**Six-axis industrial robot arm, catalogue model**

**Who needs it**
- Small moulding and machining shops that want to take parts out of a machine and set them down beside it.
- They order from our catalogue, bolt the arm to the floor and run it for several shifts a day.

**What it must do**
- Carry 10 kg, gripper included, with its centre of mass up to 150 mm ahead of the tool face and 100 mm off its axis.
- Reach: 1,400 mm.
- Turn at least 300° about its base.
- Speed: 130°/s or more on the three main axes, 200°/s or more on the three wrist axes.
- Return to a taught point within ±0.1 mm.
- Stay up when power fails, and still know its position afterwards.
- Stop mechanically at the ends of the three main axes, at full speed and load.

**Limits**
- Mass: 175 kg at most. One hoist lifts the arm whole.
- Base: within 560 × 400 mm on the floor, sockets included.
- Supply: 200 V drives in a separate cabinet, 5.5 kW of motors in all.
- Surroundings: 5 to 40 °C, oil mist, dust and splashes; IP54.

**Must fit**
- Floor: four M12 anchors on a 280 mm square.
- Tool: ISO 9409-1-40-4-M6.

**Making it**
- 300 a year.
- We are machine builders with our own machining and fitting shop.
- Hardened dies cannot pay for themselves at this volume.
- Arms are put together by hand, with one hoist at the bench.

## Design

**1. What the load asks of each axis**

The worst static case is the arm stretched level, with the load 150 mm ahead of the tool face. I estimate the moving links at 18 kg (upper arm), 17 kg (elbow), 10 kg (forearm) and 2 kg (wrist).

- Shoulder: 9.81 × (10×1.46 + 18×0.31 + 17×0.65 + 10×1.05 + 2×1.23) ≈ 435 N m.
- Elbow: 9.81 × (10×0.86 + 17×0.05 + 10×0.45 + 2×0.63) ≈ 150 N m.
- Bend and roll: the load sits up to √(246² + 100²) = 265 mm from the wrist centre, so 26 N m, and about 1 N m more for the wrist itself.
- Flange: 98 N × 0.10 m ≈ 10 N m.

**2. A plain serial arm, without link or balancer**

A parallel link could keep the elbow's motor down at the shoulder. But a parallelogram cannot pass its dead centres, and I want 220° at the elbow so that the arm can fold and reach over itself. The motor therefore sits in the elbow. A balancer is not needed either: 435 N m is within a 500 N m reducer.

The shoulder stands 185 mm forward of the waist axis and 355 mm up. The upper arm is 600 mm long. The forearm runs 610 mm, offset by 80. Reach to the wrist centre is 185 + 600 + √(610² + 80²) = 1,400 mm.

The upper arm hangs on one side of the turret. A fork round the turret would be stiffer, but its second cheek would have to pass outside the shoulder's motor, which ends 146 mm to the other side of the middle plane. The elbow brings the forearm back to the middle plane.

**3. Three large drives, with shared pieces**

| Axis | Motor | Reducer | Rated / peak | Asked |
|---|---|---|---|---|
| Waist | 2 kW | cycloidal, 121:1 | 490 / 1,200 N m | acceleration only |
| Shoulder | 2 kW | the same | 500 / 1,200 N m | 435 N m |
| Elbow | 750 W | cycloidal, 121:1 | 165 / 410 N m | 150 N m |

The shoulder motor gives 6.37 × 121 = 770 N m before losses, so the reducer sets the limit. The reducers' own main bearings carry the joints. One hardened pinion serves all three motors.

A hollow waist reducer would let the cables pass through the middle. Its motor would then stand off the axis, and waist and shoulder would no longer share a drive. I keep the solid reducer and roll the cables round it in a 50 mm wide ring room. The price is a loop that flexes with every turn.

**4. A wrist whose axes meet in one point**

The last three axes cross at the wrist centre, which keeps the position sums simple. A motor directly behind the tool would push the face up to 100 mm further out. The bend moment would rise to about 36 N m, above the 34 N m of its reducer. So motors 5 and 6 lie across the fork and drive through belts. A mitre pair turns the last drive through the corner, and the tool face stays 96 mm from the wrist centre.

| Axis | Motor | Strain-wave reducer | Rated | Asked |
|---|---|---|---|---|
| Roll | 400 W | hollow unit, 80:1 | 45 N m | 27 N m |
| Bend | 200 W | cup set, 80:1 | 34 N m | 27 N m |
| Flange | 150 W | cup set, 50:1 | 16 N m | 10 N m |

The belts run ahead of the reducers, so their stretch reaches the tool divided by 50 or 80. Axis 5 uses a bare cup set because the cheek's pocket is 75 mm across. That leaves 2.5 mm round the 70 mm spline, too little for a bought case with its own bearing.

**5. Cast links**

At 300 a year a sand pattern pays and a die does not. Welded boxes would need many fitted plates round the hubs, and would still have to be machined.

- Base: cast iron, where mass does no harm. Turret: ductile iron, as it takes stop blows and lifting eyes.
- Every casting beyond the shoulder: A356 aluminium, T6.
- The upper arm narrows to a box 122 × 42 mm with 8 mm walls. With its rounded corners the section modulus is about 56,000 mm³, so the full 1,200 N m gives about 21 MPa.

**6. Stops for the main axes**

The waist turns 330°, which leaves 30° for a stop that works from both sides. A dog on the turret strikes a 20 mm steel lever, which rocks between two polyurethane blocks in a well of the base. Shoulder and elbow have blocks of 40 × 24 × 15 mm, squeezed against cast abutments so that their screws take none of the blow.

**7. Cables, hoses and memory**

- Contacts: six motors need 18 phase and 12 brake contacts. One 32-way 16 A inlet takes them, and a 40-way inlet takes the encoders.
- Hoses: both outside hoses enter the arm on a joint's axis, so the joint twists them and does not wind them up.
- Power loss: every motor has a spring brake and an absolute encoder. Two cells, each behind a diode, keep the turn counts while one is changed.

**8. Making**

- Sand casting, then milling or turning of seats: base, turret, upper arm, elbow, cone, fork, wrist body and covers. They need draft, even walls and masked fits.
- Turning, with grinding where bearings sit: roll hub, trunnions, shafts and the head of axis 6.
- Hobbing, hardening and grinding: three pinions.
- Laser cutting: panel, plates, clamp rings, stop lever and gaskets.
- Sawing: polyurethane blocks and the bracket bar of motor 4.
- Bought: motors, reducers, cup sets, belts, mitre gears, bearings, seals and connectors.

**9. Assembly and service**

1. Fit liner, waist stop, shelf and seal to the base, and clamp the harness to its floor.
2. Fit reducers 1 and 2 to the turret, lead the wires through it, lower it and screw it on from beneath.
3. Fit motors 1 and 2, then the upper arm.
4. Build axes 4 to 6 on the bench with reducer 3, and hang that unit on the arm.
5. Lead the harness through the arm and close its covers, fit motor 3, then close the panel and the other covers.

A hatch under the far fork cover reaches the neck screws, so the wrist comes off whole. The main harness is one piece, and renewing it means lifting the turret.

**10. Check against the brief**

- Payload: static torque met on every axis, on estimated masses; to be tested in motion. The elbow has least in hand: with the load 100 mm off its axis it needs about 152 of 165 N m, so the links must be weighed, and lightened if they are over. The waist reducer's own bearing also takes 435 + 57 × 9.81 × 0.185 ≈ 540 N m of tilt from the arm and its load, which its supplier must confirm.
- Reach: met, 1,400 mm to the wrist centre and 1,496 mm to the tool face. An upper arm of 590 mm would save about 5 N m at the shoulder, but miss by 10 mm if reach is counted to the wrist centre.
- Base turn: met, 330° for the 300° asked.
- Speed: met, 150, 150 and 170°/s, then 300, 300 and 500°/s. At 3,000 rpm the slowest axes still make 149 and 225°/s, against 130 and 200.
- Repeatability: to be tested.
- Several shifts a day: not shown; the life of reducers, bearings and belts has to be worked out for a typical cycle.
- Power loss: brakes and backup are there; holding under load is to be tested.
- Stops: missed at the shoulder, else to be tested. On a flat floor the elbow touches when the shoulder is 114° forward, so the controller ends its travel at 95° and the block is met at 98°. Squeezed by 20 mm, the block lets the arm go on to 108°. The elbow's axis then stands 355 + 600 × cos 108° ≈ 170 mm up, and its lowest lug reaches 108 mm below that; only past 30 mm of squeeze would it touch. Arms on a pedestal could use more travel, and do without it. The shoulder's blocks are sized for 200 J, which the arm's speed alone may bring; while one is squeezed by 20 mm, 118 mm from the axis, the weight adds up to 435 × 0.020/0.118 ≈ 74 J. Both blocks, their abutments and the arm's lug that strikes them must widen, by a sum that also counts the motor's push. The waist's block is sized for 225 J from arm and rotor; there too the push must be added, and the block enlarged if it falls short. Blocks are renewed after a blow.
- Mass: met, 155 of 175 kg by estimate.
- Lifting: strength met. Each of the three M10 eyes is rated at 230 kg along its thread and 170 kg aslant; two legs alone, 15° off upright, would pull 80 kg each. The arm must be folded and hung on all three, by a sling with padded legs. Its balance isn't proved: the folded arm's centre of gravity must be worked out, and lie between the eyes.
- Base: met, 501 × 344 mm with sockets, within 560 × 400.
- Supply: met, 2×2,000 + 750 + 400 + 200 + 150 = 5,500 W.
- IP54: to be tested. The motor cup and the slotted upper arm are open and drained; the motor in the cup is sealed, and the wires in both are sleeved. Oil mist is a question of material: the silicone gaskets must be checked against the shops' oils, or cut from nitrile.
- Temperature: to be tested. The wrist's 72 mm bearing loses its 0.03 mm grip 38 °C above assembly, near 58 °C, which leaves 18 °C for the wrist's own heat on a 40 °C day. I have yet to work out that heat; if it is more, the seat needs a tighter bore.
- Floor and tool patterns: met, 14 mm holes on a 280 mm square and four M6 on a 40 mm circle.

Weak spots still open:
- The waist's cable loop has little bending margin: the cables' makers must confirm its radius of about 80 mm, and it needs a life test.
- The cup sets' inner sizes must be confirmed with the supplier.
- The first castings must be sectioned.

I have yet to size and draw the shoulder's wider blocks, abutments and lug; the model below still has the narrow ones. I won't release it before they are changed.

design.py (build123d, millimetres) builds the pieces and their assembly, and ends with product, the parts list, where each made piece names the folder of its shop programs. Its other words: bodies: what moves as one, the first standing still; joins: how the copies of a body hold; joints: a tree, each at 0 in the pose drawn; after: joints that move first; couples: gears, screws, belts and cables; cables: drawn only; order: each copy with the way it comes from, and how far; show: about six seconds of the product at work; stands: false if it is held, hung or bolted down; mounted: what a wall, door or bench holds; yearly: how many are made in a year; spec: the ratings, loads, sizes and flows of such a product; drives: what moves each axis; tools: tool points with their payload; harnesses: wires and cables with their ends, holds and runs, cut to length. Part 1 of 5:

FILE: design.py
"""Six-axis industrial robot arm: 10 kg payload, 1,400 mm reach."""

import math
from dataclasses import dataclass
from functools import cache

from build123d import *


# ---------------------------------------------------------------- axes and pose
SHOULDER_X, SHOULDER_Z = -185, 355
ARM_LENGTH = 600
ELBOW_OFFSET = 80
FOREARM_LENGTH = 610
FLANGE_FACE = 96  # from the wrist centre
ARM_LEAN = 44  # back from upright
FOREARM_PITCH = 31  # above level
WAIST_RANGE = 165
SHOULDER_FORWARD, SHOULDER_BACK = 95, 85  # from upright
ELBOW_UP, ELBOW_DOWN = 150, 70  # from square
ROLL_RANGE, BEND_RANGE, FLANGE_RANGE = 180, 120, 360

# ---------------------------------------------------------------- shop sizes
DRAFT = 1.5
LEAD_IN = 0.5
EDGE_BREAK = 0.3  # on cut edges that a hand meets; castings get it from the chamfer mill, and are drawn without it
SPOT = 2  # depth of a spot face in a casting
PLAY = 0.04  # off the diameter of a pilot
GRIP, SLIP = 0.01, 0.015  # a bearing's turning ring is pressed, and its standing ring slides
RUBBER_GRIP = 0.6  # interference of seals, bushes and plugs
END_FLOAT = 0.3  # beside a bearing that only steadies
BLEND = 3  # where pads, lugs and hubs grow out of a casting
SEAM = 1  # between castings that turn on each other
ZERO_PIN = 4  # the pin or key that joins the two sides of an axis at its zero
GASKET, GASKET_GAP = 1, 0.8  # as cut, and as squeezed
# thread: pitch, clearance hole, ISO 4762 head diameter, hexagon key
METRIC = {2: (0.4, 2.4, 3.8, 1.5), 3: (0.5, 3.4, 5.5, 2.5), 4: (0.7, 4.5, 7, 3), 5: (0.8, 5.5, 8.5, 4), 6: (1, 6.6, 10, 5),
          8: (1.25, 9, 13, 6), 10: (1.5, 11, 16, 8), 12: (1.75, 14, 18, 10)}
KEY_DEPTHS = {3: 1.8, 4: 2.5, 5: 3}  # DIN 6885: how deep a key of that width lies in its shaft

# ---------------------------------------------------------------- base
FOOT_HALF, FOOT_T, FOOT_CORNER = 172, 25, 30
RELIEF_HALF, RELIEF_H = 102, 5
ANCHOR_SQUARE = 280
BASE_DOWEL_X = 116
DRUM_R, DRUM_TOP, DRUM_BORE_R = 154, 169, 145
BOX_REAR, BOX_TOP = 294, 138
BOX_NECK, BOX_SHOULDER = (170, 90), (229, 172)  # ends of the box's slanted wall
BASE_WALL, BASE_FLOOR = 9, 16
PEDESTAL_R, PEDESTAL_BORE_R = 95, 83
PAD_W, PAD_H, PAD_Z, PAD_FACE = 108, 62, 117, 159
PAD_SCREWS = (85, 38)
RATING_AT, RATING_SIZE, RATING_SCREWS = (257, -104), (54, 88), (46, 80)
WAIST_ZERO_R, WAIST_LUG_R, WAIST_LUG = 162, 168, (20, 14)  # mastering lugs on the far side
OUTLET_ANGLE, OUTLET_Z, OUTLET_SUMP_R, OUTLET_RIB = 82, 89, 34, 24  # the way out for the grease of reducer 1

# ---------------------------------------------------------------- turret
LEDGE_Z = 216
WAIST_MOTOR_Z = 212
CUP_R, CUP_BORE_R = 90, 81
CUP_RIM = [(-86, 357), (-10, 305), (68, 260)]  # its slope, in x and z
DUCT_HALF, DUCT_TOP = 58, 260
DUCT_WALL, DECK_FRONT = (88, 97), CUP_RIM[-1][0] + 1  # the wall under the deck plate shuts the duct off from the open cup
CUP_DRAINS, CUP_DRAIN_Z, CUP_SUMP_R = (38, 60), 208.5, 73  # through the ledge to the far side
TURRET_CEILING = 201
RING_R, RING_LIP, RING_LIP_Y = 102, 6, -30
DROP_R = 183  # the ring's sweep down to the turret
LIP_SWEEP = [(-176, 191), (-160, 192), (-151, 208)]  # its lip turns up into the turret's skirt, in x and z
MOTOR_Y = 18  # faces of motors 2 and 3
JOINT_Y = 90  # middle of the shoulder and elbow seams
LEDGE_BOSS_R, LEDGE_BOSS_ANGLE, LEDGE_BOSS_Z, LEDGE_BOSS_D = 118, 42, 218, 22
EYE_THREAD, EYE_COLLAR, EYE_RING = (10, 17), (25, 8), (25, 45)  # DIN 580 M10: diameter and length; diameter and height; inside and outside
EYE_Y, EYE_TURN, EYE_BOSS_D = 128, 5, 27
EYE_SEAT_Z = TURRET_CEILING + EYE_THREAD[1] + 2  # the shanks end inside the ledge, clear of the harness under it
FAR_EYE_R, FAR_EYE_ANGLES = 122, (48, 105)  # with the near eye, these two stand round the centre of gravity
MOTOR_PAD, CUP_PAD_D = (106, 106, 12), 128
CABLE_WINDOW = (195, 251, 25)  # bearing, height, diameter
ZERO_LUG, ZERO_OUT = (23, 28, 20), 9  # mastering lugs of axes 2 and 3, and their holes' distance from the seam

# ---------------------------------------------------------------- upper arm
ARM_R2, ARM_R3, ARM_WAIST = 110, 97, 61
SEAM_R2, SEAM_R3 = 100, 92
ARM_NEAR, ARM_DISH, ARM_PARTING, ARM_FAR = 106, 120, 146, 162
ARM_WALL = 8
ARM_SLOT = (280, 25, 14)  # place, length, width
ARM_BLOCK = 28
ARM_DRAINS = (90, 135, 180, 225, 270), (90, 135)  # round each hub, where some pose brings it lowest
CAP_R, CAP_TIP_R, CAP_LENGTH, CAP_H = 78, 40, 135, 32

# ---------------------------------------------------------------- elbow
ELBOW_R, ELBOW_TOP, ELBOW_FRONT = 81, 160, -160  # outline at the cover's face
ELBOW_BACK_R, ELBOW_CORNER, ELBOW_THROAT = 135, 36, 75
ELBOW_FACE, ELBOW_RIM, ELBOW_FAR = -124, -102, 84
ELBOW_WALL = 7
ELBOW_SCREWS = [(-139, 147), (-142, 19), (-37, -60), (73, 16), (29, 118)]
ELBOW_SWEEP = 36  # how far the front wall falls back behind the nose on the far side
NOSE_R, NOSE_END = 79, -203

# ---------------------------------------------------------------- forearm and wrist, from the wrist centre
CONE_MID_R, NECK_R = 60.5, 50.5
NECK_FACE = 291
FORK_R, FORK_SPAN, FORK_SIDE, FORK_WIDE = 47, 228, 68, 80
FORK_GAP, FORK_WEB = 41, 85
CHEEK, FORK_POCKET_R, FORK_WALL, BULKHEAD = 48, 37.5, 7, 12
COVER_SCREW_R, COVER_SCREW_PITCH = 42, 61
WRIST_R, WRIST_HALF, BARREL_R, BARREL_END = 45, 40, 36, 46
SPLINE_RING_END, HEAD_FLANGE_END, HEAD_CIRCLE, HEAD_BODY, HEAD_SPLIT, HEAD_END, HEAD_OUT_Z = 56, 63, 66, 55, 75, 81.5, 84

# ---------------------------------------------------------------- hard stops of axes 1 to 3
# At shoulder and elbow a buffer takes 200 J and 20 kN when it is squeezed to half; the loaded arm's speed brings up to 200 and 55 J.
# Weight and motor add to that, so the shoulder's buffers, their abutments and the arm's lug must still widen.
BUFFER_L, BUFFER_W, BUFFER_T = 40, 24, 15
BUFFER_SLOT, BUFFER_SINK = (27, 31), 4  # its screw stands at the slot's far end, and takes none of the blow
STOP_R2, STOP_R3, STOP_PAST = 118, 108, 11  # radii of the buffers, and degrees from the range's end to their faces
ABUTMENT = (22, 28, 14)  # cast behind each buffer of axes 2 and 3
# The waist leaves only 30 degrees for its stop, so the turret's dog strikes a lever that rocks between two buffers lower down.
# Arm and rotor bring 225 J: a buffer of 2.2 kN/mm takes them in 13 mm, a third of its length, and then fills three quarters of its pocket.
WAIST_BUFFER = (40, 40, 20)  # along the blow, high, thick
WAIST_STOP_R, WAIST_STOP_ANGLE, WELL_TOP, WELL_WALL = 108, 45, 136, 19
LEVER_T, LEVER_W, LEVER_END, LEVER_PIVOT, LEVER_TOP, LEVER_EAR = 20, 36, 24, 50, 163, 6
LEVER_GUIDE, LEVER_SWING = (LEVER_T + 1, 24), 18  # width and depth of the milled mouth of its well, and its room to each side
DOG_W, DOG_R, DOG_TOP = 22, 115, 168

# ---------------------------------------------------------------- frames of the links
ARM = Pos(SHOULDER_X, 0, SHOULDER_Z) * Rot(0, ARM_LEAN - 90, 0)  # x runs up the arm
ELBOW = Pos((ARM * Pos(ARM_LENGTH, 0, 0)).position) * Rot(0, FOREARM_PITCH, 0)  # the forearm points to -x
WRIST = ELBOW * Pos(-FOREARM_LENGTH, 0, ELBOW_OFFSET)


# ================================================================ sketches and features
def plane(origin, z, x=(1, 0, 0)):
    return Plane(origin=origin, x_dir=x, z_dir=z)


def near(y, x=0, z=0):
    """A plane that faces -y; its sketch coordinates are x and z."""
    return plane((x, y, z), (0, -1, 0))


def far(y, x=0, z=0):
    """A plane that faces +y; its sketch coordinates are x and -z."""
    return plane((x, y, z), (0, 1, 0))


def turned_over(on):
    return plane(on.origin, -on.z_dir, on.x_dir)


def polar(r, angle, centre=(0, 0)):
    return centre[0] + r * math.cos(math.radians(angle)), centre[1] + r * math.sin(math.radians(angle))


def circle_of(d, count, start=0):
    return [polar(d / 2, start + 360 * k / count) for k in range(count)]


def corners_of(w, h, centre=(0, 0)):
    return [(centre[0] + a * w / 2, centre[1] + b * h / 2) for a, b in ((-1, -1), (1, -1), (1, 1), (-1, 1))]


def outline(points, on=Plane.XY):
    """A face through corners (x, y) or (x, y, radius); ("arc", x, y) is a point on an arc between its neighbours."""
    nodes = []
    for k, p in enumerate(points):
        if p[0] == "arc":
            nodes.append((Vector(*p[1:]), True))
        elif len(p) == 3 and p[2]:
            corner = Vector(*p[:2])
            a, b = ((Vector(*q[:2]) - corner).normalized() for q in (points[k - 1], points[(k + 1) % len(points)]))
            half = math.radians(a.get_angle(b)) / 2
            crown = corner + (a + b).normalized() * (p[2] / math.sin(half) - p[2])
            nodes += [(corner + a * (p[2] / math.tan(half)), False), (crown, True), (corner + b * (p[2] / math.tan(half)), False)]
        else:
            nodes.append((Vector(*p[:2]), False))
    edges = []
    for k, (start, on_arc) in enumerate(nodes):
        after, curved = nodes[(k + 1) % len(nodes)]
        if curved:
            edges.append(Edge.make_three_point_arc(start, after, nodes[(k + 2) % len(nodes)][0]))
        elif not on_arc and (after - start).length > 1e-6:
            edges.append(Edge.make_line(start, after))
    face = Face(Wire(edges))
    return on * (face if face.normal_at().Z > 0 else Face(Wire([e.reversed() for e in edges[::-1]])))


def both_sides(points):
    """Half an outline, and its mirror image about x."""
    return points + [("arc", p[1], -p[2]) if p[0] == "arc" else (p[0], -p[1], *p[2:]) for p in points[::-1]]


def oblong(w, h, r=0, centre=(0, 0), on=Plane.XY):
    return outline([(*p, r) for p in corners_of(w, h, centre)], on)


def disc(d, centre=(0, 0), on=Plane.XY):
    return on * Face(Wire.make_circle(d / 2, Plane(origin=(*centre, 0))))


def spin(profile, on=Plane.XY, mode=Mode.ADD):
    """Revolves corners (r, z) about the plane's normal."""
    revolve(outline(profile, plane(on.origin, -on.y_dir, on.x_dir)), Axis(on.origin, on.z_dir), mode=mode)


def drafted(face, amount, angle=DRAFT):
    """A prism whose sides lean in by the draft, with true planes and cones."""
    way = face.normal_at() * math.copysign(1, amount)
    prism = Solid.extrude(face, way * abs(amount))
    sides = [f for f in prism.faces() if abs(f.normal_at().dot(way)) < 0.01]
    return prism.draft(sides, Plane(face.center(), z_dir=way), angle)


def creases(part, where):
    """The sharp edges of a part whose middles pass a test."""
    sides = {}
    for face in part.faces():
        for edge in face.edges():
            sides.setdefault(edge, []).append(face)
    return [e for e, f in sides.items()
            if len(f) == 2 and e.length > 0.01 and where(e @ 0.5) and f[0].normal_at(e @ 0.5).get_angle(f[1].normal_at(e @ 0.5)) > 2]


@dataclass
class Holes:
    """Like holes that go into the plane "on". A sink (diameter, height) is the counterbore or spot face above it."""
    note: str
    on: Plane
    at: list
    d: float
    depth: float
    kind: str = "drill"  # or "tap", "ream"
    through: bool = False
    sink: tuple = None
    fine: float = None

    @property
    def pitch(self):
        return self.fine or METRIC[self.d][0]

    @property
    def drill(self):
        return round(self.d - self.pitch + 0.01, 1) if self.kind == "tap" else self.d - 0.2 if self.kind == "ream" else self.d

    @property
    def drill_depth(self):
        return self.depth + (0 if self.through or self.kind == "drill" else 3 * self.pitch if self.kind == "tap" else 1)

    def places(self, lift=0):
        return [self.on.location * Pos(*p, lift) for p in self.at]

    def from_behind(self):
        """The same through holes, seen from their other end."""
        return Holes(self.note, turned_over(self.on.offset(-self.depth)), [(x, -y) for x, y in self.at], self.d, self.depth, self.kind, True, fine=self.fine)

    def threads(self):
        return [{"male": False, "d": self.d, "pitch": self.pitch, "from": a.position, "to": b.position}
                for a, b in zip(self.places(), self.places(-self.depth)) if self.kind == "tap"]

    def cutters(self):
        r, core = self.d / 2, self.drill / 2
        top = [(0, self.sink[1]), (self.sink[0] / 2, self.sink[1]), (self.sink[0] / 2, 0), (r, 0)] if self.sink else [(0, 0), (r, 0)]
        point = [(core, -self.depth), (core, -self.drill_depth), (0, -self.drill_depth - 0.6 * core)]
        tool = Solid.revolve(outline(top + [(r, -self.depth)] + ([(0, -self.depth)] if self.through else point), Plane.XZ), 360, Axis.Z)
        return [place * tool for place in self.places()]


@dataclass
class Seat:
    """A stepped bore that goes into the plane "on": steps (diameter, depth), or (diameter, depth, "fit") with a lead-in."""
    note: str
    on: Plane
    steps: list

    def threads(self):
        return []

    def cutters(self):
        profile, mouth = [(0, 0)], 0
        for d, depth, *fit in self.steps:
            profile += [(d / 2 + LEAD_IN, -mouth), (d / 2, -mouth - LEAD_IN)] if fit else [(d / 2, -mouth)]
            profile.append((d / 2, -depth))
            mouth = depth
        return [self.on.location * Solid.revolve(outline(profile + [(0, -mouth)], Plane.XZ), 360, Axis.Z)]


@dataclass
class Slot:
    """A round-ended slot that goes into the plane "on", between two centres on its x."""
    note: str
    on: Plane
    ends: tuple
    width: float
    depth: float

    def places(self, lift=0):
        return [self.on.offset(lift).location]

    def threads(self):
        return []

    def cutters(self):
        a, b = self.ends
        return [Solid.extrude(oblong(abs(b - a) + self.width, self.width, self.width / 2, ((a + b) / 2, 0), self.on), -self.on.z_dir * self.depth)]


def zero_notch(on, r, depth):
    """One half of a mastering keyway, in a rim of radius r on the far side."""
    return Slot("mastering notch", on, (r - 3, r + 3), ZERO_PIN, depth)


def keyseat(d, z, key):
    """For a key (length, width) whose middle lies at z, on the +x side of a shaft."""
    length, width = key
    return Slot("keyseat", plane((d / 2 + GRIP, 0, z), (1, 0, 0), (0, 0, 1)), ((width - length) / 2, (length - width) / 2), width, KEY_DEPTHS[width])


def keyway(bore, width, length):
    """Cuts the keyway of a hub that lies about z."""
    extrude(oblong(2 * (width - KEY_DEPTHS[width] + 0.2), width, centre=(bore / 2, 0)), length, both=True, mode=Mode.SUBTRACT)


def clear(note, on, at, thread, depth, sink=None):
    """Through holes for screws of that thread."""
    return Holes(note, on, at, METRIC[thread][1], depth, through=True, sink=sink)


def machine(*features):
    for feature in features:
        add(feature.cutters(), mode=Mode.SUBTRACT)


def up(z):
    return Plane.XY.offset(z)


def down(z):
    return turned_over(up(z))


# ================================================================ drives, all but for motors 1 and 2
@dataclass
class Servo:
    """An AC servo with brake and absolute encoder. Its face lies on z = 0 and its shaft points to +z."""
    watts: int
    frame: float
    ends: tuple  # of the stator, the brake and the encoder
    flange: float
    pilot: float
    circle: float
    screw: int
    shaft: float
    shaft_length: float
    sockets: tuple = ()  # mouths of the power and the encoder socket

    @property
    def holes(self):
        return circle_of(self.circle, 4, 45)


def mouths(x, ys, zs, out):
    return tuple(plane((x, y, z), out, (0, 0, 1)) for y, z in zip(ys, zs))


MAIN_SERVO = Servo(2000, 100, (103, 126, 164), 10, 95, 115, 8, 19, 35, (plane((72, 0, -84), (1, 0, 0), (0, 0, 1)), plane((52, 0, -149), (1, 0, 0), (0, 0, 1))))
MAIN_CAP_D = 68
ELBOW_SERVO = Servo(750, 80, (68, 96, 128), 8, 70, 90, 6, 19, 35, mouths(45.5, (-12, -12), (-40, -105), (0, -1, 0)))
ROLL_SERVO = Servo(400, 60, (64, 90, 118), 8, 50, 70, 5, 14, 30, mouths(35.5, (12, 12), (-35, -99), (0, 1, 0)))
BEND_SERVO = Servo(200, 60, (46, 70, 98), 8, 50, 70, 5, 11, 25, mouths(35.5, [1], [-30], (0, -1, 0)) + mouths(35.5, [-3], [-79], (0, 1, 0)))
FLANGE_SERVO = Servo(150, 40, (50, 71, 100), 6, 30, 46, 4, 8, 25, mouths(4, (25.5, -25.5), (-30, -80), (1, 0, 0)))
PILOT_H = 3


@dataclass
class Cycloid:
    """A two-stage cycloidal reducer, 121 to 1, in the frame of its motor."""
    pilot: float
    flange_d: float
    flange_t: float
    circle: float
    screw: int
    body: float
    out_d: float
    out_z: float
    out_circle: float
    out_screw: int
    crank_teeth: int
    face_ring: float  # bore of the O-ring in the carrier's face

    @property
    def case_holes(self):
        return circle_of(self.circle, 12)

    @property
    def out_holes(self):
        return [polar(self.out_circle / 2, group + a) for group in (60, 180, 300) for a in (-26, 0, 26)]

    @property
    def cranks(self):
        return circle_of(PINION_MODULE * (PINION_TEETH + self.crank_teeth), 3)


MAIN_CYCLOID = Cycloid(140, 176, 18, 160, 8, 144, 124, 112, 100, 10, 54, 80)
ELBOW_CYCLOID = Cycloid(118, 146, 14, 133, 6, 120, 105, 106, 84, 8, 45, 66)
CASE_Z, CASE_PILOT, OUT_PILOT, OUT_PROUD, OUT_PLATE = 66, 6, 4, 5, 15
GEAR_WALL, GEAR_WALL_RIM = 15, 22  # between the motor and the gear room
O_RING_CORD, O_RING_GROOVE = 2, (2.7, 1.6)
PINION_MODULE, PINION_TEETH, BACKLASH = 1, 18, 0.08
SLEEVE_D, SLEEVE_Z, PINION_NECK_D, PINION_Z = 35, (4, 39), 15, (52, 62)
PINION_SEAL = (35, 52, 7)
PINION_WASHER = (6.7, 10, 1)  # a bonded seal for M6 under the draw screw keeps the grease out of the keyway and the motor
KEY_W, KEY_Z, KEY_PROUD = 6, (5, 30), 2.5
CLAMP_RING_W, CLAMP_RING_T = 20, 5

WAIST_DRIVE = down(WAIST_MOTOR_Z)
WAIST_CARRIER = plane(WAIST_DRIVE.origin, WAIST_DRIVE.z_dir, (*polar(1, OUTLET_ANGLE), 0))  # a gap in its screws lies over the grease outlet
SHOULDER_DRIVE = plane((SHOULDER_X, MOTOR_Y, SHOULDER_Z), (0, 1, 0), (0, 0, -1))
ELBOW_DRIVE = far(MOTOR_Y)  # in the elbow's frame
ARM_HUBS = [far(MOTOR_Y), plane((ARM_LENGTH, MOTOR_Y, 0), (0, 1, 0), (-1, 0, 0))]  # the same two, in the arm's frame

# axis 4: hollow strain-wave unit 25; z runs forward from its seat
ROLL_SEAT_X, ROLL_BULKHEAD = -156, 14
ROLL = plane((ROLL_SEAT_X, 0, ELBOW_OFFSET), (-1, 0, 0), (0, -1, 0))
ROLL_FLANGE, ROLL_FLANGE_T, ROLL_CIRCLE, ROLL_BODY, ROLL_DEPTH = 115, 9, 102, 90, 27.5
ROLL_OUT_D, ROLL_OUT_Z, ROLL_OUT_CIRCLE = 76, 21, 57
ROLL_IN_D, ROLL_IN_Z, ROLL_IN_CIRCLE, ROLL_SHAFT, ROLL_BORE = 42, -33.5, 35.5, 35, 29
NOSE_Z = ROLL_SEAT_X - NOSE_END
NOSE_BEARING, NOSE_SEAL, NOSE_FLOAT = (100, 125, 13), (105, 125, 12), 0.5
HUB_SHOULDER = NOSE_Z - NOSE_SEAL[2] - NOSE_FLOAT
HUB_FLOOR, HUB_END, HUB_POCKET, CONE_CIRCLE = 31, 50, 66, 78
CONE_END = FOREARM_LENGTH - NECK_FACE + ROLL_SEAT_X
CONE_WALL, CONE_FLANGE, CONE_SPIGOT, NECK_BORE = 6, 11, (38, 3), 22
# Eight M6 hold the fork, 1.9 d deep in the cone. At 8 kN each their washers press the milled seat with 100 MPa, and the joint opens at 800 N m.
NECK_CIRCLE, NECK_FLANGE, NECK_SEAT, M6_WASHER = 52, 14, 65, (6.4, 12, 1.6)
NECK_DOWEL, NECK_DOWEL_R, NECK_DOWEL_IN = (6, 14), 40, 7  # it clocks the fork
TUBE_D, TUBE_BORE, TUBE_END, TUBE_FLANGE, TUBE_CIRCLE = 27, 22, -52, (46, 3), 37
ROLL_PULLEY_Z = (-45.5, -31.5)
ROLL_BELT_Z, ROLL_MOTOR_Z, ROLL_CENTRES = -39.5, -59.5, 60
ROLL_MOTOR = plane(ROLL.from_local_coords((ROLL_CENTRES, 0, ROLL_MOTOR_Z)), (-1, 0, 0), (0, 0, 1))
PLATE_T, ROLL_PLATE_T = 3, 5
SLACK, TENSION = 6, 2  # a motor slides this far to take its belt over the flanges, and this far to tighten it
ROLL_SLIDE = plane(ROLL_MOTOR.origin, ROLL.z_dir, ROLL.x_dir)
ROLL_PLATE, HOOK_HOLE = (88, 80, 4, (12, 0)), (5, [(35, 0)])
# The bracket of motor 4 is a bar across the elbow's mouth, behind the plate: the belt lies open, and the plate's screws stand above the rim.
BRACKET_SIZE, BRACKET_SPAN, BRACKET_SINK, ROLL_PLATE_SPAN = (138, 20, 12), 124, 6.5, 60
BRACKET_X = ROLL_MOTOR.origin.X + BRACKET_SIZE[1] / 2
BRACKET_SCREWS = [(BRACKET_X, ELBOW_OFFSET + side * BRACKET_SPAN / 2) for side in (-1, 1)]


@dataclass
class Belt:
    """An HTD belt, 9 wide, on two like pulleys."""
    pitch: float
    teeth: int
    land: float  # inside the pitch line
    back: float
    groove: tuple  # width, depth
    face: float
    rim: tuple  # diameter, thickness
    hub: float  # length

    @property
    def r(self):
        return self.pitch * self.teeth / (2 * math.pi)

    @property
    def middle(self):
        return self.hub + self.rim[1] + self.face / 2


@dataclass
class Pulley:
    """A flanged pulley on a key, with one set screw on the key and one across it."""
    belt: Belt
    bore: float
    hub_d: float
    key: tuple  # length, width

    def seat(self, start):
        """The keyseat in a shaft on which the hub starts at that z."""
        return keyseat(self.bore, start + 1 + self.key[0] / 2, self.key)


@dataclass
class CupSet:
    """A strain-wave component set: its circular spline stands on z = 0, and its cup hangs toward -z."""
    outside: float
    width: float
    circle: float
    pitch_d: float
    depth: float  # to the output face
    boss: tuple  # diameter, thickness
    boss_screws: tuple  # circle, number, thread
    nose: tuple  # the bearing that stands in the boss's bore: it centres the cup, and carries the input shaft's end
    hub: tuple  # bore, diameter and length of the wave generator, whose hub points into the cup

    @property
    def holes(self):
        return circle_of(self.circle, 12, 15)

    @property
    def out_holes(self):
        circle, count, _ = self.boss_screws
        return circle_of(circle, count, 180 / count)

    @property
    def wave(self):
        """The two ends of the wave generator."""
        return self.width - END_FLOAT - self.hub[2], self.width - END_FLOAT


ROLL_BELT = Belt(5, 32, 0.57, 1.17, (3.1, 2.16), 11, (55, 1.5), 8)
WRIST_BELT = Belt(3, 30, 0.38, 0.8, (1.9, 1.28), 10.3, (32, 1.2), 7.5)
BELT_W = 9
ROLL_DRIVER = Pulley(ROLL_BELT, ROLL_SERVO.shaft, 28, (20, 5))
BEND_DRIVER = Pulley(WRIST_BELT, BEND_SERVO.shaft, 24, (14, 4))
WRIST_PULLEY = Pulley(WRIST_BELT, FLANGE_SERVO.shaft, 20, (14, 3))
ROLL_DRIVER_Z = ROLL_BELT_Z - ROLL_MOTOR_Z - ROLL_BELT.middle  # its hub looks at the motor, so it clears the reducer over the whole slide
BEND_SET = CupSet(70, 7.5, 62, 50.8, 21.3, (32, 4.3), (24, 8, 5), (8, 16, 5), (9, 20.9, 12.2))  # size 20; the boss's screws hold 94 N m
HEAD_SET = CupSet(60, 6.5, 54, 43.2, 21.4, (27.2, 3.6), (19, 6, 4), (5, 11, 5), (8, 18.8, 11.1))  # size 17; 47 N m
INPUT_KEY, NOSE_SEAT, SEAL_GAP = (8, 3), 3, 0.5

# axes 5 and 6, from the wrist centre
BEND_CENTRES, FLANGE_CENTRES, PULLEY_Y = 135, 210, 55.5
BEND_MOTOR, FLANGE_MOTOR = far(CHEEK, BEND_CENTRES), near(-CHEEK, FLANGE_CENTRES)
BEND_PLATE, BEND_PLATE_SCREWS = (111, 68, 5), corners_of(92, 56, (-2, 0))
FLANGE_PLATE, FLANGE_PLATE_SCREWS = (64, 68, 6, (-2.5, 0)), corners_of(45, 56, (-4.5, 0))
# The wrist turns between two ball bearings: the far one on the housing of reducer 5, the near one on the sleeve, where a shim sets their preload.
BEND_BEARING, BEND_SEAL = (55, 72, 9), (55, 63, 5)
WRIST_BEARING, WRIST_SEAL, WRIST_SHIM, WRIST_BORE, WRIST_FLOOR = (40, 52, 7), (40, 47, 4), (40, 44, 0.5), 42, 18
WRIST_GRIP = 0.03  # on their outer rings, which stay tight as the aluminium warms and grows
BEND_SPLINE_Z, BEND_FLANGE, BEND_PILOT, BEND_BORE, BEND_RIM = 49.5, 74, 57, 52, 3
BEND_OUT_Y, BEND_BOSS = BEND_SPLINE_Z - BEND_SET.depth, BEND_SET.boss[0] + 1
BEND_SEAL_Z, WRIST_SEAL_Z = (WRIST_HALF - bearing[2] - SEAL_GAP for bearing in (BEND_BEARING, WRIST_BEARING))  # their air sides
LID_Z, LID_T, LID_BOSS, LID_LIP = BEND_SPLINE_Z + BEND_SET.width, 3, 24, (14, 1)
LID_BEARING, LID_SHIM = (9, 17, 5), (9, 12, 0.5)
LID_BEARING_Z = BEND_SPLINE_Z + BEND_SET.wave[1] + LID_SHIM[2]
BEND_PULLEY_Z, BEND_KEY_Z = (LID_BEARING_Z + LID_BEARING[2], 63.8, 75.5), 67.4  # the pulley's nose, and both ends of its teeth
MITRE_MODULE, MITRE_TEETH, MITRE_FACE, MITRE_BACK = 1.5, 20, 7, 28
MITRE_BEARING, MITRE_SPACER, MITRE_SEAL = (10, 22, 6), (10, 13, 12.5), (13, 19, 3)
MITRE_SHIM, CARTRIDGE_SHIM = (10, 16, 0.5), (10, 16, 1)  # the first lies behind each gear; 0.1 to 1 thick, as the mesh needs
MITRE_KEY, MITRE_KEY_Z, END_WASHER = (10, 3), 20, (4.3, 12, 1)
MITRE_FIRST = MITRE_BACK + MITRE_SHIM[2]  # the bearing behind the gear
MITRE_SPAN = MITRE_FIRST + MITRE_BEARING[2] + MITRE_SPACER[2]  # the second bearing
MITRE_SEAL_Z, MITRE_FLOAT, STUB_END = 40, 0.1, 72
SLEEVE_PILOT, SLEEVE_FLANGE, SLEEVE_CIRCLE, SLEEVE_END = 46, 66, 55, 53
CARTRIDGE_SPIGOT, CARTRIDGE_FLANGE, CARTRIDGE_CIRCLE, CARTRIDGE_Z = 34, 47, 41, (35, 38)
CARTRIDGE_BEARING_Z = MITRE_FIRST + CARTRIDGE_SHIM[2]
BORE_CLIP, SHAFT_CLIP = (23, -2.5, 1), (7.6, 1.5, 0.8)  # DIN 472 and 471: the groove's diameter, the ring's width from there, its thickness
HEAD_SPLINE_Z, HEAD_PILOT, HEAD_BORE, HEAD_LIP = 48, (48, 2), 45, (36, 1.4)
HEAD_CUP_Z = HEAD_SPLINE_Z + HEAD_SET.depth
BORE_CLIP_Z, SHAFT_CLIP_Z = CARTRIDGE_BEARING_Z + MITRE_BEARING[2], HEAD_SPLINE_Z - HEAD_SET.wave[0]
HEAD_BEARING, HEAD_BEARING_Z, HEAD_SEAL = (25, 41, 8), 71.5, (30, 37, 4)  # crossed rollers, for 63 N m of tilt
HEAD_SHOULDER, HEAD_CAP_CIRCLE, HEAD_CAP_NOSE, CLAMP_GAP = HEAD_BEARING_Z + HEAD_BEARING[2], 50, 44, 0.2
TOOL_RIM, TOOL_RECESS, TOOL_CIRCLE, TOOL_PIN = 50, (25, 6), 40, 6  # ISO 9409-1-40-4-M6

# harness but for the two hoses
LOOP_R, LOOP_ENDS, LOOP_FILLET = 120, (-40, -32), 4  # the ends are the bearings of its clamps on floor and ceiling
LINER_T, LINER_Z, LINER_ANGLES = 1, (22, 162), (90, 290)  # the drum's wall, where the loop's bend runs along it
SHELF_T, SHELF_R, SHELF_ANGLES = 6, (121, 143), (-26, 78)  # under the loop's upper leg, where its bend never comes
SHELF_SCREW_R, SHELF_SCREW_ANGLES = 138, (-20, 26, 64)
CLIP_BAND, CLIP_TAB, SADDLE_SPAN = 2.3, 1.8, 35
TRUNK_D, TRUNK_CLIP, ARM_CLIP, BREAKOUT_CLIP, WRIST_CLIP, LEAD_CLIP = 19, 20, 15, 13, 9, 8
CEILING_WAY_R, CEILING_CLIP_ANGLES = 108, (28, 72)  # the arm's wires and air stay under the turret's ceiling as far as their gland
LEAD_GROMMET, LEAD_GROMMET_Y, LEAD_BORE = 20, -20, 12  # the leads of motors 1 and 2 leave the duct through it
CUP_CLIP_R, CUP_CLIP_ANGLE = 74, -82
ARM_CLIP_X, ARM_CLIP_Y, WRIST_CLIP_X = 126, 133, -25
STAY_FOOT, STAY_W = (-55, 41), 14  # the stay of the wrist's clip is screwed on between motors 3 and 4
GLAND_THREAD, GLAND_H = 25, 28
TURRET_GLAND_AT = (152.5, 105, 188)  # radius, bearing, height
HOSE_STAY, HOSE_PAD, HOSE_CLAMP = far(WAIST_LUG_R, 26, 190), (22, 32, 5), Pos(-12, -120) * Rot(0, 0, 40)  # it carries the shoulder's hose clear of the arm
ELBOW_GLAND, ELBOW_AIR = far(ELBOW_FAR, -98, 116), far(ELBOW_FAR, -62, 148)
ARCH_Y = 265  # where the elbow's hose begins its half circle
# Four plug pairs, latched into a bracket in the elbow, part the wrist's harness from the arm's; each half is small enough to pass the glands.
PLUG_BRACKET, PLUG_BRACKET_SIZE, PLUG_BRACKET_SCREWS = plane((-4, 68, 128), (-1, 0, 0), (0, 1, 0)), (73, 64, 24), (30, 56)  # leg, foot, width
PAIRS, PLUG_WINDOWS = {"e5": 28, "e6": 40, "m5": 52, "m6": 64}, {"m": (10.4, 7.4), "e": (13.4, 7.4)}  # up the leg; Micro-Fit 2x3 and 2x4
CLIP_SPACER, ELBOW_LEAD_SCREW = (5.3, 10, 20), (70, 62)  # the screw's radius and bearing from motor 3
PANEL = plane((BOX_REAR + GASKET_GAP, 0, 70), (1, 0, 0), (0, 1, 0))
PANEL_SIZE, PANEL_T, PANEL_WINDOW = (332, 128), 6, (288, 88)
PANEL_SCREWS = corners_of(310, 108) + corners_of(104, 108)
SOCKETS, SOCKET_CUT, SOCKET_SCREWS = [(-80, -22.5), (-80, 22.5)], (86, 35), corners_of(103, 32)  # heavy-duty housing, size 16 B
SOCKET_FLANGE = (113, 43, 4)
PANEL_AIR, EARTH_AT = (5, 22), (5, -25)
BAR_AT, BAR_SIZE, BAR_WAYS, BAR_PITCH, BAR_SCREWS = (26, 0), (8, 80, 10), 10, 6, [(0, -35), (0, 35)]  # the earth bar
BASE_EARTH, ARM_EARTH = plane((274, -8, 38), (1, 0, 0), (0, 1, 0)), (ARM_CLIP_X, -18)
BOX_SEAL, BOX_SEAL_T, BOX_SEAL_HOLE, BOX_SEAL_SQUEEZE = Plane.YZ.offset(DRUM_BORE_R + 3), 12, (-22, 46), 2
BOX_SILL, BOX_WEEP = 28, (200, 0)  # what leaks into the drum leaves by its drains, 12 below the sill of the rear box
RIM_SEAL = (291, 298, 4)
BOARD_AT, BOARD_SIZE, BOARD_T, BOARD_SCREWS, STANDOFF_H = (85, 0), (90, 72), 1.6, corners_of(80, 62), 8
CELLS, CELL_PEGS = [(-26, -20), (-26, 0)], [(2.75, 6), (49.23, -6)]  # plus pins of the AA holders, and their pegs from there
SHEET_T = 2
GUARD_Y, GUARD_X, GUARD_H, GUARD_FOOT = 52, (-34, 10), 155, 17  # the motor guard behind motor 1
GUARD_STUD = (-143, 14)  # a screw and nut near its top, for the clip of a user's hose


def clip_reach(d):
    """From a P-clip's bundle to its screw."""
    return d / 2 + 5.5


# ================================================================ outer shapes of the castings
def box_plan(inset, rear, wide):
    """Plan of the base's rear box, with its walls moved in by inset."""
    (x0, y0), (x1, y1) = BOX_NECK, BOX_SHOULDER
    slope = (x1 - x0) / (y1 - y0)
    slant = lambda y: x0 + (y - y0) * slope + inset * math.hypot(1, slope)
    return both_sides([(rear, wide), (slant(wide), wide), (slant(y0 - inset), y0 - inset, 14 + inset), (PEDESTAL_R + 4, y0 - inset)])


@cache
def base_skin():
    wide, rear = FOOT_HALF + 30, BOX_REAR + 30
    with BuildPart() as base:
        Cone(DRUM_R + 3.2, DRUM_R, DRUM_TOP, align=(Align.CENTER, Align.CENTER, Align.MIN), rotation=(0, 0, 180))
        add(drafted(outline(box_plan(0, rear, wide)), BOX_TOP))
        fillet(creases(base.part, lambda p: abs(p.Z - BOX_TOP) < 0.1 and 60 < abs(p.Y) < FOOT_HALF), 9)
        fillet(creases(base.part, lambda p: 1 < p.Z < DRUM_TOP - 1 and math.hypot(p.X, p.Y) < DRUM_R + 4), 10)
        extrude(oblong(3 * rear, 3 * wide), FOOT_T)
        fillet(creases(base.part, lambda p: abs(p.Z - FOOT_T) < 0.1 and abs(p.Y) < FOOT_HALF and abs(p.X) < BOX_REAR), 8)
        add(drafted(outline(both_sides([(rear - 10, FOOT_HALF), (-FOOT_HALF, FOOT_HALF, FOOT_CORNER)])), DRUM_TOP + 1), mode=Mode.INTERSECT)
        split(bisect_by=Plane.YZ.offset(BOX_REAR), keep=Keep.BOTTOM)
        fillet(creases(base.part, lambda p: 1 < p.Z < DRUM_TOP - 1 and p.X < BOX_REAR - 1), 6)
        extrude(oblong(PAD_W, PAD_H, 7, on=near(-PAD_FACE, 0, PAD_Z)), -25)
        fillet(creases(base.part, lambda p: 1 - PAD_FACE < p.Y < 0 and abs(p.X) < PAD_W and abs(p.Z - PAD_Z) < PAD_H / 2 + 1), BLEND)
        add(drafted(oblong(WAIST_LUG[0], 30, 5, (0, WAIST_LUG_R - 15), up(DRUM_TOP)), BASE_FLOOR - DRUM_TOP, -1.1))
    return base.part


def drop(inset, back):
    """The shoulder ring and its sweep down to the turret, in x and z."""
    centre, r = (SHOULDER_X, SHOULDER_Z), RING_R - inset
    sweep, big = (SHOULDER_X - RING_R + DROP_R, SHOULDER_Z), DROP_R - inset
    return [polar(r, -3, centre), ("arc", *polar(r, 90, centre)), polar(r, 180, centre), ("arc", *polar(big, 225, sweep)),
            polar(big, 270, sweep), (back, SHOULDER_Z - big), (back, polar(r, -3, centre)[1])]


LEDGE_BOSSES = [polar(LEDGE_BOSS_R, side * LEDGE_BOSS_ANGLE - 90) for side in (-1, 1)]
EYE_BOSSES = [(0, -EYE_Y)] + [polar(FAR_EYE_R, a) for a in FAR_EYE_ANGLES]


@cache
def shoulder_ring():
    with BuildPart() as ring:
        for reach in (-RING_LIP_Y, SEAM / 2 - JOINT_Y):
            add(drafted(outline(drop(0, -50), near(0)), reach, 1.2))
        add(drafted(outline(drop(RING_LIP, -30), near(RING_LIP_Y)), RING_LIP_Y - MOTOR_Y - 1, 4), mode=Mode.SUBTRACT)
        fillet(creases(ring.part, lambda p: abs(p.Y - MOTOR_Y - 1) < 0.1 and p.X < -120), 6)
        fillet(creases(ring.part, lambda p: abs(p.Y - RING_LIP_Y) < 0.1 and p.X < -120), 2)
        extrude(oblong(80, 80, centre=(-45, SHOULDER_Z), on=near(JOINT_Y - 24)), 120, mode=Mode.SUBTRACT)
        extrude(oblong(*MOTOR_PAD, on=near(MOTOR_Y, SHOULDER_X, SHOULDER_Z)), -2)
        low, middle, high = LIP_SWEEP
        extrude(outline([low, ("arc", *middle), high, (high[0] + 4, high[1]), (high[0] + 4, low[1] - 11)], near(MOTOR_Y + 2)), MOTOR_Y + 1 - RING_LIP_Y)
    return ring.part


@cache
def turret_skin():
    bottom = DRUM_TOP + SEAM
    with BuildPart() as turret:
        spin([(0, bottom), (DRUM_R + 40, bottom), (DRUM_R + 40, LEDGE_Z), (CUP_R, LEDGE_Z), (CUP_R, SHOULDER_Z + 20), (0, SHOULDER_Z + 20)],
             plane((0, 0, 0), (0, 0, 1), (-1, 0, 0)))
        extrude(oblong(DRUM_R, 2 * DUCT_HALF, centre=(DRUM_R / 2 + 15, 0), on=Plane.XY.offset(LEDGE_Z)), SHOULDER_Z + 20 - LEDGE_Z)
        fillet(creases(turret.part, lambda p: LEDGE_Z + 1 < p.Z < SHOULDER_Z and p.X < CUP_R), 12)
        fillet(creases(turret.part, lambda p: abs(p.Z - LEDGE_Z) < 0.1 and math.hypot(p.X, p.Y) < DRUM_R), 9)
        spin([(0, bottom), (DRUM_R, bottom), (DRUM_R, 2 * SHOULDER_Z), (0, 2 * SHOULDER_Z)], mode=Mode.INTERSECT)
        fillet(creases(turret.part, lambda p: bottom + 1 < p.Z < SHOULDER_Z), 7)
        start, middle, end = CUP_RIM
        extrude(outline([(-DRUM_R, start[1]), start, ("arc", *middle), end, (2 * DRUM_R, DUCT_TOP), (2 * DRUM_R, 2 * SHOULDER_Z), (-DRUM_R, 2 * SHOULDER_Z)], near(0)),
                DRUM_R, both=True, mode=Mode.SUBTRACT)
        add(shoulder_ring())
        for places, d, top in ((LEDGE_BOSSES, LEDGE_BOSS_D, LEDGE_BOSS_Z), (EYE_BOSSES, EYE_BOSS_D, EYE_SEAT_Z)):
            for at in places:
                spin([(0, -1), (d / 2 + 4, -1), (d / 2, top - LEDGE_Z), (0, top - LEDGE_Z)], Plane(origin=(*at, LEDGE_Z)))
        add(zero_lug(near(JOINT_Y - SEAM / 2, SHOULDER_X, SHOULDER_Z + SEAM_R2 + 2)))
        fillet(creases(turret.part, lambda p: abs(p.X - SHOULDER_X) < ZERO_LUG[0] and p.Z > SHOULDER_Z and JOINT_Y / 2 < p.Y < JOINT_Y - SEAM), BLEND)
        add(drafted(oblong(WAIST_LUG[0], 2 * WAIST_LUG[1], 5, on=far(WAIST_LUG_R, 0, bottom)), -20, -2).split(up(bottom)))
        add(stop_boss(SHOULDER_STOPS[0], SHOULDER_FACE))  # the forward buffer stands out in front of the ring
        for seat in SHOULDER_STOPS:
            add(abutment(seat))
    return turret.part


def stop_seats(face, r, zero, limits):
    """Planes on a link's face, each at the struck end of a buffer, with x along it."""
    seats = []
    for side, limit in zip((-1, 1), limits):
        angle = zero + side * (limit + STOP_PAST)
        seats.append(Plane(face.location * Pos(*polar(r, angle)) * Rot(0, 0, angle + side * 90)))
    return seats


SHOULDER_FACE, ELBOW_HUB = far(JOINT_Y - SEAM / 2, SHOULDER_X, SHOULDER_Z), far(JOINT_Y - SEAM / 2)
SHOULDER_STOPS = stop_seats(SHOULDER_FACE, STOP_R2, -90, (SHOULDER_FORWARD, SHOULDER_BACK))
ELBOW_STOPS = stop_seats(ELBOW_HUB, STOP_R3, 90, (ELBOW_UP, ELBOW_DOWN))


def abutment(seat):
    length, width, height = ABUTMENT
    return drafted(oblong(length, width, 2, (BUFFER_L + length / 2, 0), seat), height)


def zero_lug(on):
    """The lug that lines up with the arm's block when an axis is mastered."""
    with BuildPart() as lug:
        add(drafted(oblong(*ZERO_LUG[:2], 5, on=on), ZERO_LUG[2], 2))
        fillet(lug.faces().sort_by(Axis(on.origin, on.z_dir))[-1].edges(), 2)
    return lug.part


def arm_plan(inset):
    """Two hubs, joined by arcs that touch both and leave the waist between them."""
    low, high = ARM_LENGTH, 5 * ARM_LENGTH
    run = lambda flank, r: math.sqrt((flank + r) ** 2 - (flank + ARM_WAIST) ** 2)
    for _ in range(60):
        flank = (low + high) / 2
        low, high = (flank, high) if run(flank, ARM_R2) + run(flank, ARM_R3) < ARM_LENGTH else (low, flank)
    waist = run(flank, ARM_R2)
    a2, a3 = (math.degrees(math.atan2(flank + ARM_WAIST, waist - x)) for x in (0, ARM_LENGTH))
    side = both_sides([polar(ARM_R3 - inset, a3, (ARM_LENGTH, 0)), ("arc", waist, ARM_WAIST - inset), polar(ARM_R2 - inset, a2)])
    return [*side[:3], ("arc", inset - ARM_R2, 0), *side[3:], ("arc", ARM_LENGTH + ARM_R3 - inset, 0)]


def arm_beam(inset, edge):
    """The waisted beam with its dished inner face; with an inset, the room inside it."""
    with BuildPart() as beam:
        for reach in (ARM_PARTING - JOINT_Y, ARM_PARTING - ARM_FAR + inset):
            add(drafted(outline(arm_plan(inset), near(ARM_PARTING)), reach, 2))
        with BuildSketch():
            with BuildLine():
                ends = [(x, ARM_NEAR + inset) for x in (-2 * ARM_R2, ARM_R2 + 5, ARM_LENGTH - ARM_R3 - 5, ARM_LENGTH + 2 * ARM_R3)]
                Spline(ends[1], (ARM_LENGTH / 2, ARM_DISH + inset), ends[2], tangents=[(1, 0), (1, 0)])
                Polyline(ends[2], ends[3], (ends[3][0], 0), (ends[0][0], 0), ends[0], ends[1])
            make_face()
        extrude(amount=2 * ARM_R2, both=True, mode=Mode.SUBTRACT)
        fillet(creases(beam.part, lambda p: abs(p.Y - ARM_PARTING) > 1), edge)
    return beam.part

@cache
def arm_skin():
    face = JOINT_Y + SEAM / 2
    with BuildPart() as arm:
        add(arm_beam(0, 11))
        for x, seam, hub in ((0, SEAM_R2, ARM_R2), (ARM_LENGTH, SEAM_R3, ARM_R3)):
            spin([(0, face), (seam, face), (hub - 3, ARM_NEAR + 8), (hub - 8, ARM_NEAR + 16), (0, ARM_NEAR + 16)],
                 plane((x, 0, 0), (0, 1, 0), (-1 if x else 1, 0, 0)))
        for x in ARM_BLOCKS:
            add(drafted(oblong(ARM_BLOCK + 2, ARM_BLOCK + 2, 5, on=near(ARM_NEAR + 4, x)), ARM_NEAR + 4 - face, 4))
        fillet(creases(arm.part, lambda p: face + 1 < p.Y < ARM_DISH), BLEND)
    return arm.part


ARM_BLOCKS = [SEAM_R2 + ARM_BLOCK / 2 - 1, ARM_LENGTH - SEAM_R3 - ARM_BLOCK / 2 + 1]


def elbow_plan(y, inset=0):
    """The two-lobed outline of the elbow at y; it grows by the draft from the cover's face."""
    grow = (y - ELBOW_FACE) * math.tan(math.radians(DRAFT)) - inset
    chin, brow = 2 * ELBOW_OFFSET - ELBOW_TOP, ELBOW_FRONT + ELBOW_SWEEP * ((y - ELBOW_RIM) / (ELBOW_FAR - ELBOW_RIM)) ** 3
    throat, corner = ELBOW_THROAT, (brow + ELBOW_CORNER, chin + ELBOW_CORNER)
    # the throat's arc touches the round lobe and the front corner
    a, b, c = ELBOW_R + throat, math.hypot(*corner), ELBOW_CORNER + throat
    to_throat = math.degrees(math.atan2(corner[1], corner[0]) + math.acos((a * a + b * b - c * c) / (2 * a * b)))
    centre = polar(a, to_throat)
    to_corner = math.degrees(math.atan2(corner[1] - centre[1], corner[0] - centre[0]))
    r, front, top = ELBOW_R + grow, brow - grow, ELBOW_TOP + grow
    return outline([(r, 0), (r, top, ELBOW_BACK_R + grow), (front, top, ELBOW_CORNER + grow), (front, corner[1]),
                    ("arc", *polar(ELBOW_CORNER + grow, 220, corner)), polar(throat - grow, to_corner, centre),
                    ("arc", *polar(throat - grow, (to_corner + to_throat - 180) / 2, centre)), polar(r, to_throat), ("arc", 0, -r)], near(y))


NOSE = plane((NOSE_END, 0, ELBOW_OFFSET), (-1, 0, 0), (0, 1, 0))


def elbow_shell(inset):
    """A loft through the outline that runs past both ends of the housing."""
    return Solid.make_loft([elbow_plan(y, inset).outer_wire() for y in range(ELBOW_RIM - 30, ELBOW_FAR + 30, 60)])


@cache
def elbow_skin(stock=0):
    face = JOINT_Y - SEAM / 2
    with BuildPart() as elbow:
        add(elbow_shell(0))
        extrude(disc(2 * NOSE_R, on=NOSE), -120)
        fillet(creases(elbow.part, lambda p: abs(p.Y) < NOSE_R + 1 and p.X > NOSE_END + 1), 20)
        split(bisect_by=near(ELBOW_FAR))
        split(bisect_by=far(ELBOW_RIM + GASKET_GAP - stock))
        fillet(creases(elbow.part, lambda p: abs(p.Y - ELBOW_FAR) < 0.1), 5)
        spin([(0, 10), (ELBOW_R, 10), (SEAM_R3 - 1, 58, 60), (SEAM_R3, face), (0, face)], plane((0, 0, 0), (0, 1, 0), (-1, 0, 1)))
        add(zero_lug(near(face, 0, -SEAM_R3 - 2)))
        fillet(creases(elbow.part, lambda p: abs(p.X) < ZERO_LUG[0] and p.Z < 3 - SEAM_R3 and JOINT_Y / 2 < p.Y < JOINT_Y - SEAM), BLEND)
        for seat in ELBOW_STOPS:
            add([stop_boss(seat), abutment(seat)])
    return elbow.part


def stop_boss(seat, hub=ELBOW_HUB):
    """Solid metal from a link's hub out under a buffer's screw and its abutment."""
    start, end, half = BUFFER_L / 2, BUFFER_L + ABUTMENT[0] + 1, ABUTMENT[1] / 2 + 1
    inward = math.copysign(1, seat.to_local_coords(hub.origin).Y)
    return drafted(outline([(start, -inward * half, 5), (end, -inward * half, 3), (end, inward * 3 * half, 5), (start, inward * 3 * half, 5)], seat), -20, 2)


@cache
def elbow_cover_skin():
    with BuildPart() as cover:
        add(drafted(elbow_plan(ELBOW_RIM), ELBOW_RIM - ELBOW_FACE))
        fillet(cover.faces().sort_by(Axis.Y)[0].edges(), 7)
    return cover.part


def stadium(r, on):
    return outline([(0, -r), (FORK_SPAN, -r), ("arc", FORK_SPAN + r, 0), (FORK_SPAN, r), (0, r), ("arc", -r, 0)], on)


@cache
def fork_skin():
    with BuildPart() as fork:
        extrude(stadium(FORK_R, near(0)), FORK_SIDE, both=True)
        spin([(0, FORK_SPAN - 5), (FORK_R - 1.5, FORK_SPAN - 5), ("arc", FORK_R + 0.3, FORK_SPAN + 30), (NECK_R, NECK_FACE), (0, NECK_FACE)], Plane.YZ)
        extrude(outline(both_sides([(FORK_WEB, FORK_GAP, 16), (-2 * FORK_R, FORK_GAP)])), 2 * FORK_R, both=True, mode=Mode.SUBTRACT)
        fillet(creases(fork.part, lambda p: p.X < FORK_WEB + 1 and abs(p.Y) < FORK_GAP + 1), 3)
    return fork.part


@cache
def fork_cover_skin():
    with BuildPart() as cover:
        add(drafted(stadium(FORK_R, Plane.XY), FORK_WIDE - FORK_SIDE))
        fillet(cover.faces().sort_by(Axis.Z)[-1].edges(), 5)
    return cover.part


BARREL = plane((0, 0, 0), (-1, 0, 0), (0, 1, 0))  # z runs from the wrist centre to the tool


@cache
def wrist_skin():
    with BuildPart() as wrist:
        spin(both_sides([(0, WRIST_HALF), (WRIST_R, WRIST_HALF), (WRIST_R, WRIST_HALF - 9, 3), (BARREL_R + 1.5, WRIST_HALF - 18, 14)]), far(0))
        extrude(disc(2 * BARREL_R, on=BARREL), SPLINE_RING_END)
        fillet(creases(wrist.part, lambda p: -BARREL_END < p.X and abs(p.Y) < WRIST_HALF - 1), BLEND)
        split(bisect_by=BARREL.offset(BARREL_END), keep=Keep.BOTTOM)
    return wrist.part


# ================================================================ castings
def drive_features(name, drive, motor, unit, depth, plugs):
    """Seats and threads for a motor and its cycloidal reducer; depth: from the motor's face to the end of the barrel."""
    face, recess = turned_over(drive), depth - CASE_Z
    steps = [(unit.flange_d + 2, recess)] * (recess > 0) + [(unit.pilot, depth - PINION_Z[0] + 2, "fit")]  # bored on past the crank gears
    return {
        f"{name} motor seat": Seat("motor pilot and seal seat", face,
                                   [(motor.pilot, PILOT_H + 0.5, "fit"), (PINION_SEAL[1], SLEEVE_Z[0] + PINION_SEAL[2], "fit"), (SLEEVE_D + 7, GEAR_WALL)]),
        f"{name} motor": Holes("motor screws", face, motor.holes, motor.screw, 13, "tap"),
        f"{name} grease": Holes("grease ports", face.offset(-SPOT), [polar(unit.pilot / 2 - 8, a) for a in plugs], 8, GEAR_WALL_RIM - SPOT, "tap", True, (14, 4), 1),
        f"{name} case seat": Seat("reducer seat", drive.offset(depth), steps),
        f"{name} case": Holes("reducer screws", drive.offset(CASE_Z), unit.case_holes, unit.screw, 14, "tap"),
    }


def gear_room(drive, unit, depth):
    """The cored grease room between a motor and its reducer."""
    r = unit.pilot / 2 - 3
    spin([(0, GEAR_WALL), (31, GEAR_WALL), (38, GEAR_WALL_RIM), (r, GEAR_WALL_RIM), (r, depth), (0, depth)], drive)


def carrier_screws(drive, unit, grip=OUT_PLATE, sink=None):
    return clear("carrier screws", drive.offset(unit.out_z + grip), unit.out_holes, unit.out_screw, grip, sink)


def buffer_screws(face, seats):
    return Holes("buffer screws", face, [tuple(face.to_local_coords(seat.from_local_coords((BUFFER_SLOT[1], 0))))[:2] for seat in seats], 5, 11, "tap")


def zero_hole(on, at, depth, through=True):
    return Holes("mastering hole", on, [at], ZERO_PIN, depth, "ream", through)


def radial(r, angle, z=0):
    """A plane that looks away from the waist's axis; its y is up."""
    return plane((*polar(r, angle), z), (*polar(1, angle), 0), (*polar(1, angle + 90), 0))


PEDESTAL_TOP = WAIST_MOTOR_Z - MAIN_CYCLOID.out_z + OUT_PILOT
PAD = near(-PAD_FACE, 0, PAD_Z)
PAD_WINDOW = (64, 34, 8)
FLOOR_SCREWS, CEILING_SCREWS = ([polar(LOOP_R + side * SADDLE_SPAN / 2, angle) for side in (-1, 1)] for angle in LOOP_ENDS)
PEDESTAL_ROOF = OUT_PLATE + CLAMP_RING_T
WELL, WELL_HALF = radial(WAIST_STOP_R, WAIST_STOP_ANGLE), LEVER_W / 2 + WAIST_BUFFER[0] - 1  # it squeezes each buffer by 1
WELL_LEDGE, WELL_INNER_R = WELL_TOP - WAIST_BUFFER[1], MAIN_CYCLOID.flange_d / 2 + 3
WELL_MOUTH = plane(WELL.from_local_coords((0, WELL_TOP)), (0, 0, 1), WELL.x_dir)
OUTLET = radial(DRUM_R + 2, OUTLET_ANGLE, OUTLET_Z)
SHELF_Z, SHELF_SCREWS = DRUM_TOP - RIM_SEAL[2], [polar(SHELF_SCREW_R, a) for a in SHELF_SCREW_ANGLES]
BASE = {
    "anchors": clear("anchor holes", up(FOOT_T - SPOT), corners_of(ANCHOR_SQUARE, ANCHOR_SQUARE), 12, FOOT_T - SPOT, (28, 3)),
    "dowels": Holes("dowel holes", up(FOOT_T), [(s * BASE_DOWEL_X, -s * ANCHOR_SQUARE / 2) for s in (1, -1)], 8, FOOT_T, "ream", True),
    "seat": Seat("carrier seat", up(PEDESTAL_TOP), [(MAIN_CYCLOID.out_d, OUT_PILOT, "fit")]),
    "seal": Seat("seat of the rim seal", up(DRUM_TOP), [(*RIM_SEAL[1:], "fit")]),
    "carrier": carrier_screws(WAIST_CARRIER, MAIN_CYCLOID, PEDESTAL_ROOF, (19, 3)),
    "keepers": Holes("buffer keepers", WELL_MOUTH, [(side * (WELL_HALF + 7), 0) for side in (-1, 1)], 8, 12, "tap"),
    "guide": Slot("guide of the stop lever", WELL_MOUTH, (-LEVER_W / 2, LEVER_W / 2), *LEVER_GUIDE),
    "shelf": Holes("shelf screws", up(SHELF_Z), SHELF_SCREWS, 4, 8, "tap"),
    "zero": zero_hole(up(DRUM_TOP), (0, WAIST_ZERO_R), 10, False),
    "sump": Holes("grease sump", up(PEDESTAL_TOP - OUT_PILOT), [polar(OUTLET_SUMP_R, OUTLET_ANGLE)], 6.8, PEDESTAL_TOP - OUT_PILOT - OUTLET_Z),
    "gallery": Holes("grease gallery", OUTLET, [(0, 0)], 10.5, DRUM_R + 2 - OUTLET_SUMP_R),
    "outlet": Holes("grease outlet", OUTLET, [(0, 0)], 12, 13, "tap", fine=1.5),
    "clip": Holes("trunk clip", up(BASE_FLOOR), FLOOR_SCREWS, 4, BASE_FLOOR - RELIEF_H, "tap", True),
    "panel": Holes("panel screws", PANEL.offset(-GASKET_GAP), PANEL_SCREWS, 5, 9, "tap"),
    "earth": Holes("earth screw", BASE_EARTH, [(0, 0)], 5, 8, "tap", sink=(22, 3)),
    "side plate": Holes("side plate screws", PAD, corners_of(*PAD_SCREWS), 4, 7, "tap"),
    "rating plate": Holes("rating plate screws", up(BOX_TOP), corners_of(*RATING_SCREWS, RATING_AT), 3, 5, "tap"),
    "drains": Holes("drains", down(RELIEF_H), circle_of(PEDESTAL_R + DRUM_BORE_R, 4), 6.6, BASE_FLOOR - RELIEF_H, through=True),
    "weep": Holes("weep hole of the rear box", down(RELIEF_H), [BOX_WEEP], 3, BASE_FLOOR - RELIEF_H, through=True),
}


def stop_well():
    """The pillar between pedestal and drum that holds the waist's stop, and the cored room in it."""
    wide, foot, swing = WELL_HALF + WELL_WALL, LEVER_END / 2 + 1, LEVER_W / 2 + LEVER_SWING
    with BuildPart() as pillar:
        side = [(foot + 10, BASE_FLOOR - 1), (wide, WELL_LEDGE - 10), (wide, WELL_TOP)]
        extrude(outline(side + [(-x, z) for x, z in side[::-1]], WELL), 45, both=True)
        spin([(WELL_INNER_R, 0), (DRUM_BORE_R + 1, 0), (DRUM_BORE_R + 1, DRUM_TOP), (WELL_INNER_R, DRUM_TOP)], mode=Mode.INTERSECT)
    with BuildPart() as room:
        side = [(foot, LEVER_PIVOT - LEVER_END / 2, 5), (foot, LEVER_PIVOT + 4), (swing, WELL_LEDGE - 14), (swing, WELL_TOP - LEVER_GUIDE[1] + 2)]
        extrude(outline(side + [(-x, *rest) for x, *rest in side[::-1]], WELL), LEVER_T / 2 + 1.5, both=True)
        # seen from above: each buffer is wedged at its back and has room to bulge; between them the guide has its stock
        back, mouth, throat = WAIST_BUFFER[2] / 2 - 0.5, LEVER_W / 2 - 3, LEVER_GUIDE[0] / 2 - SPOT
        half = [(mouth, -throat), (mouth, -26, 4), (38, -26, 10), (WELL_HALF - 4, -19, 4), (WELL_HALF, -back),
                (WELL_HALF, back), (WELL_HALF - 4, 22, 3), (mouth, 12), (mouth, throat)]
        extrude(outline(half + [(-x, *rest) for x, *rest in half[::-1]], WELL_MOUTH.offset(1)), WELL_LEDGE - WELL_TOP - 1)
    return pillar.part, room.part
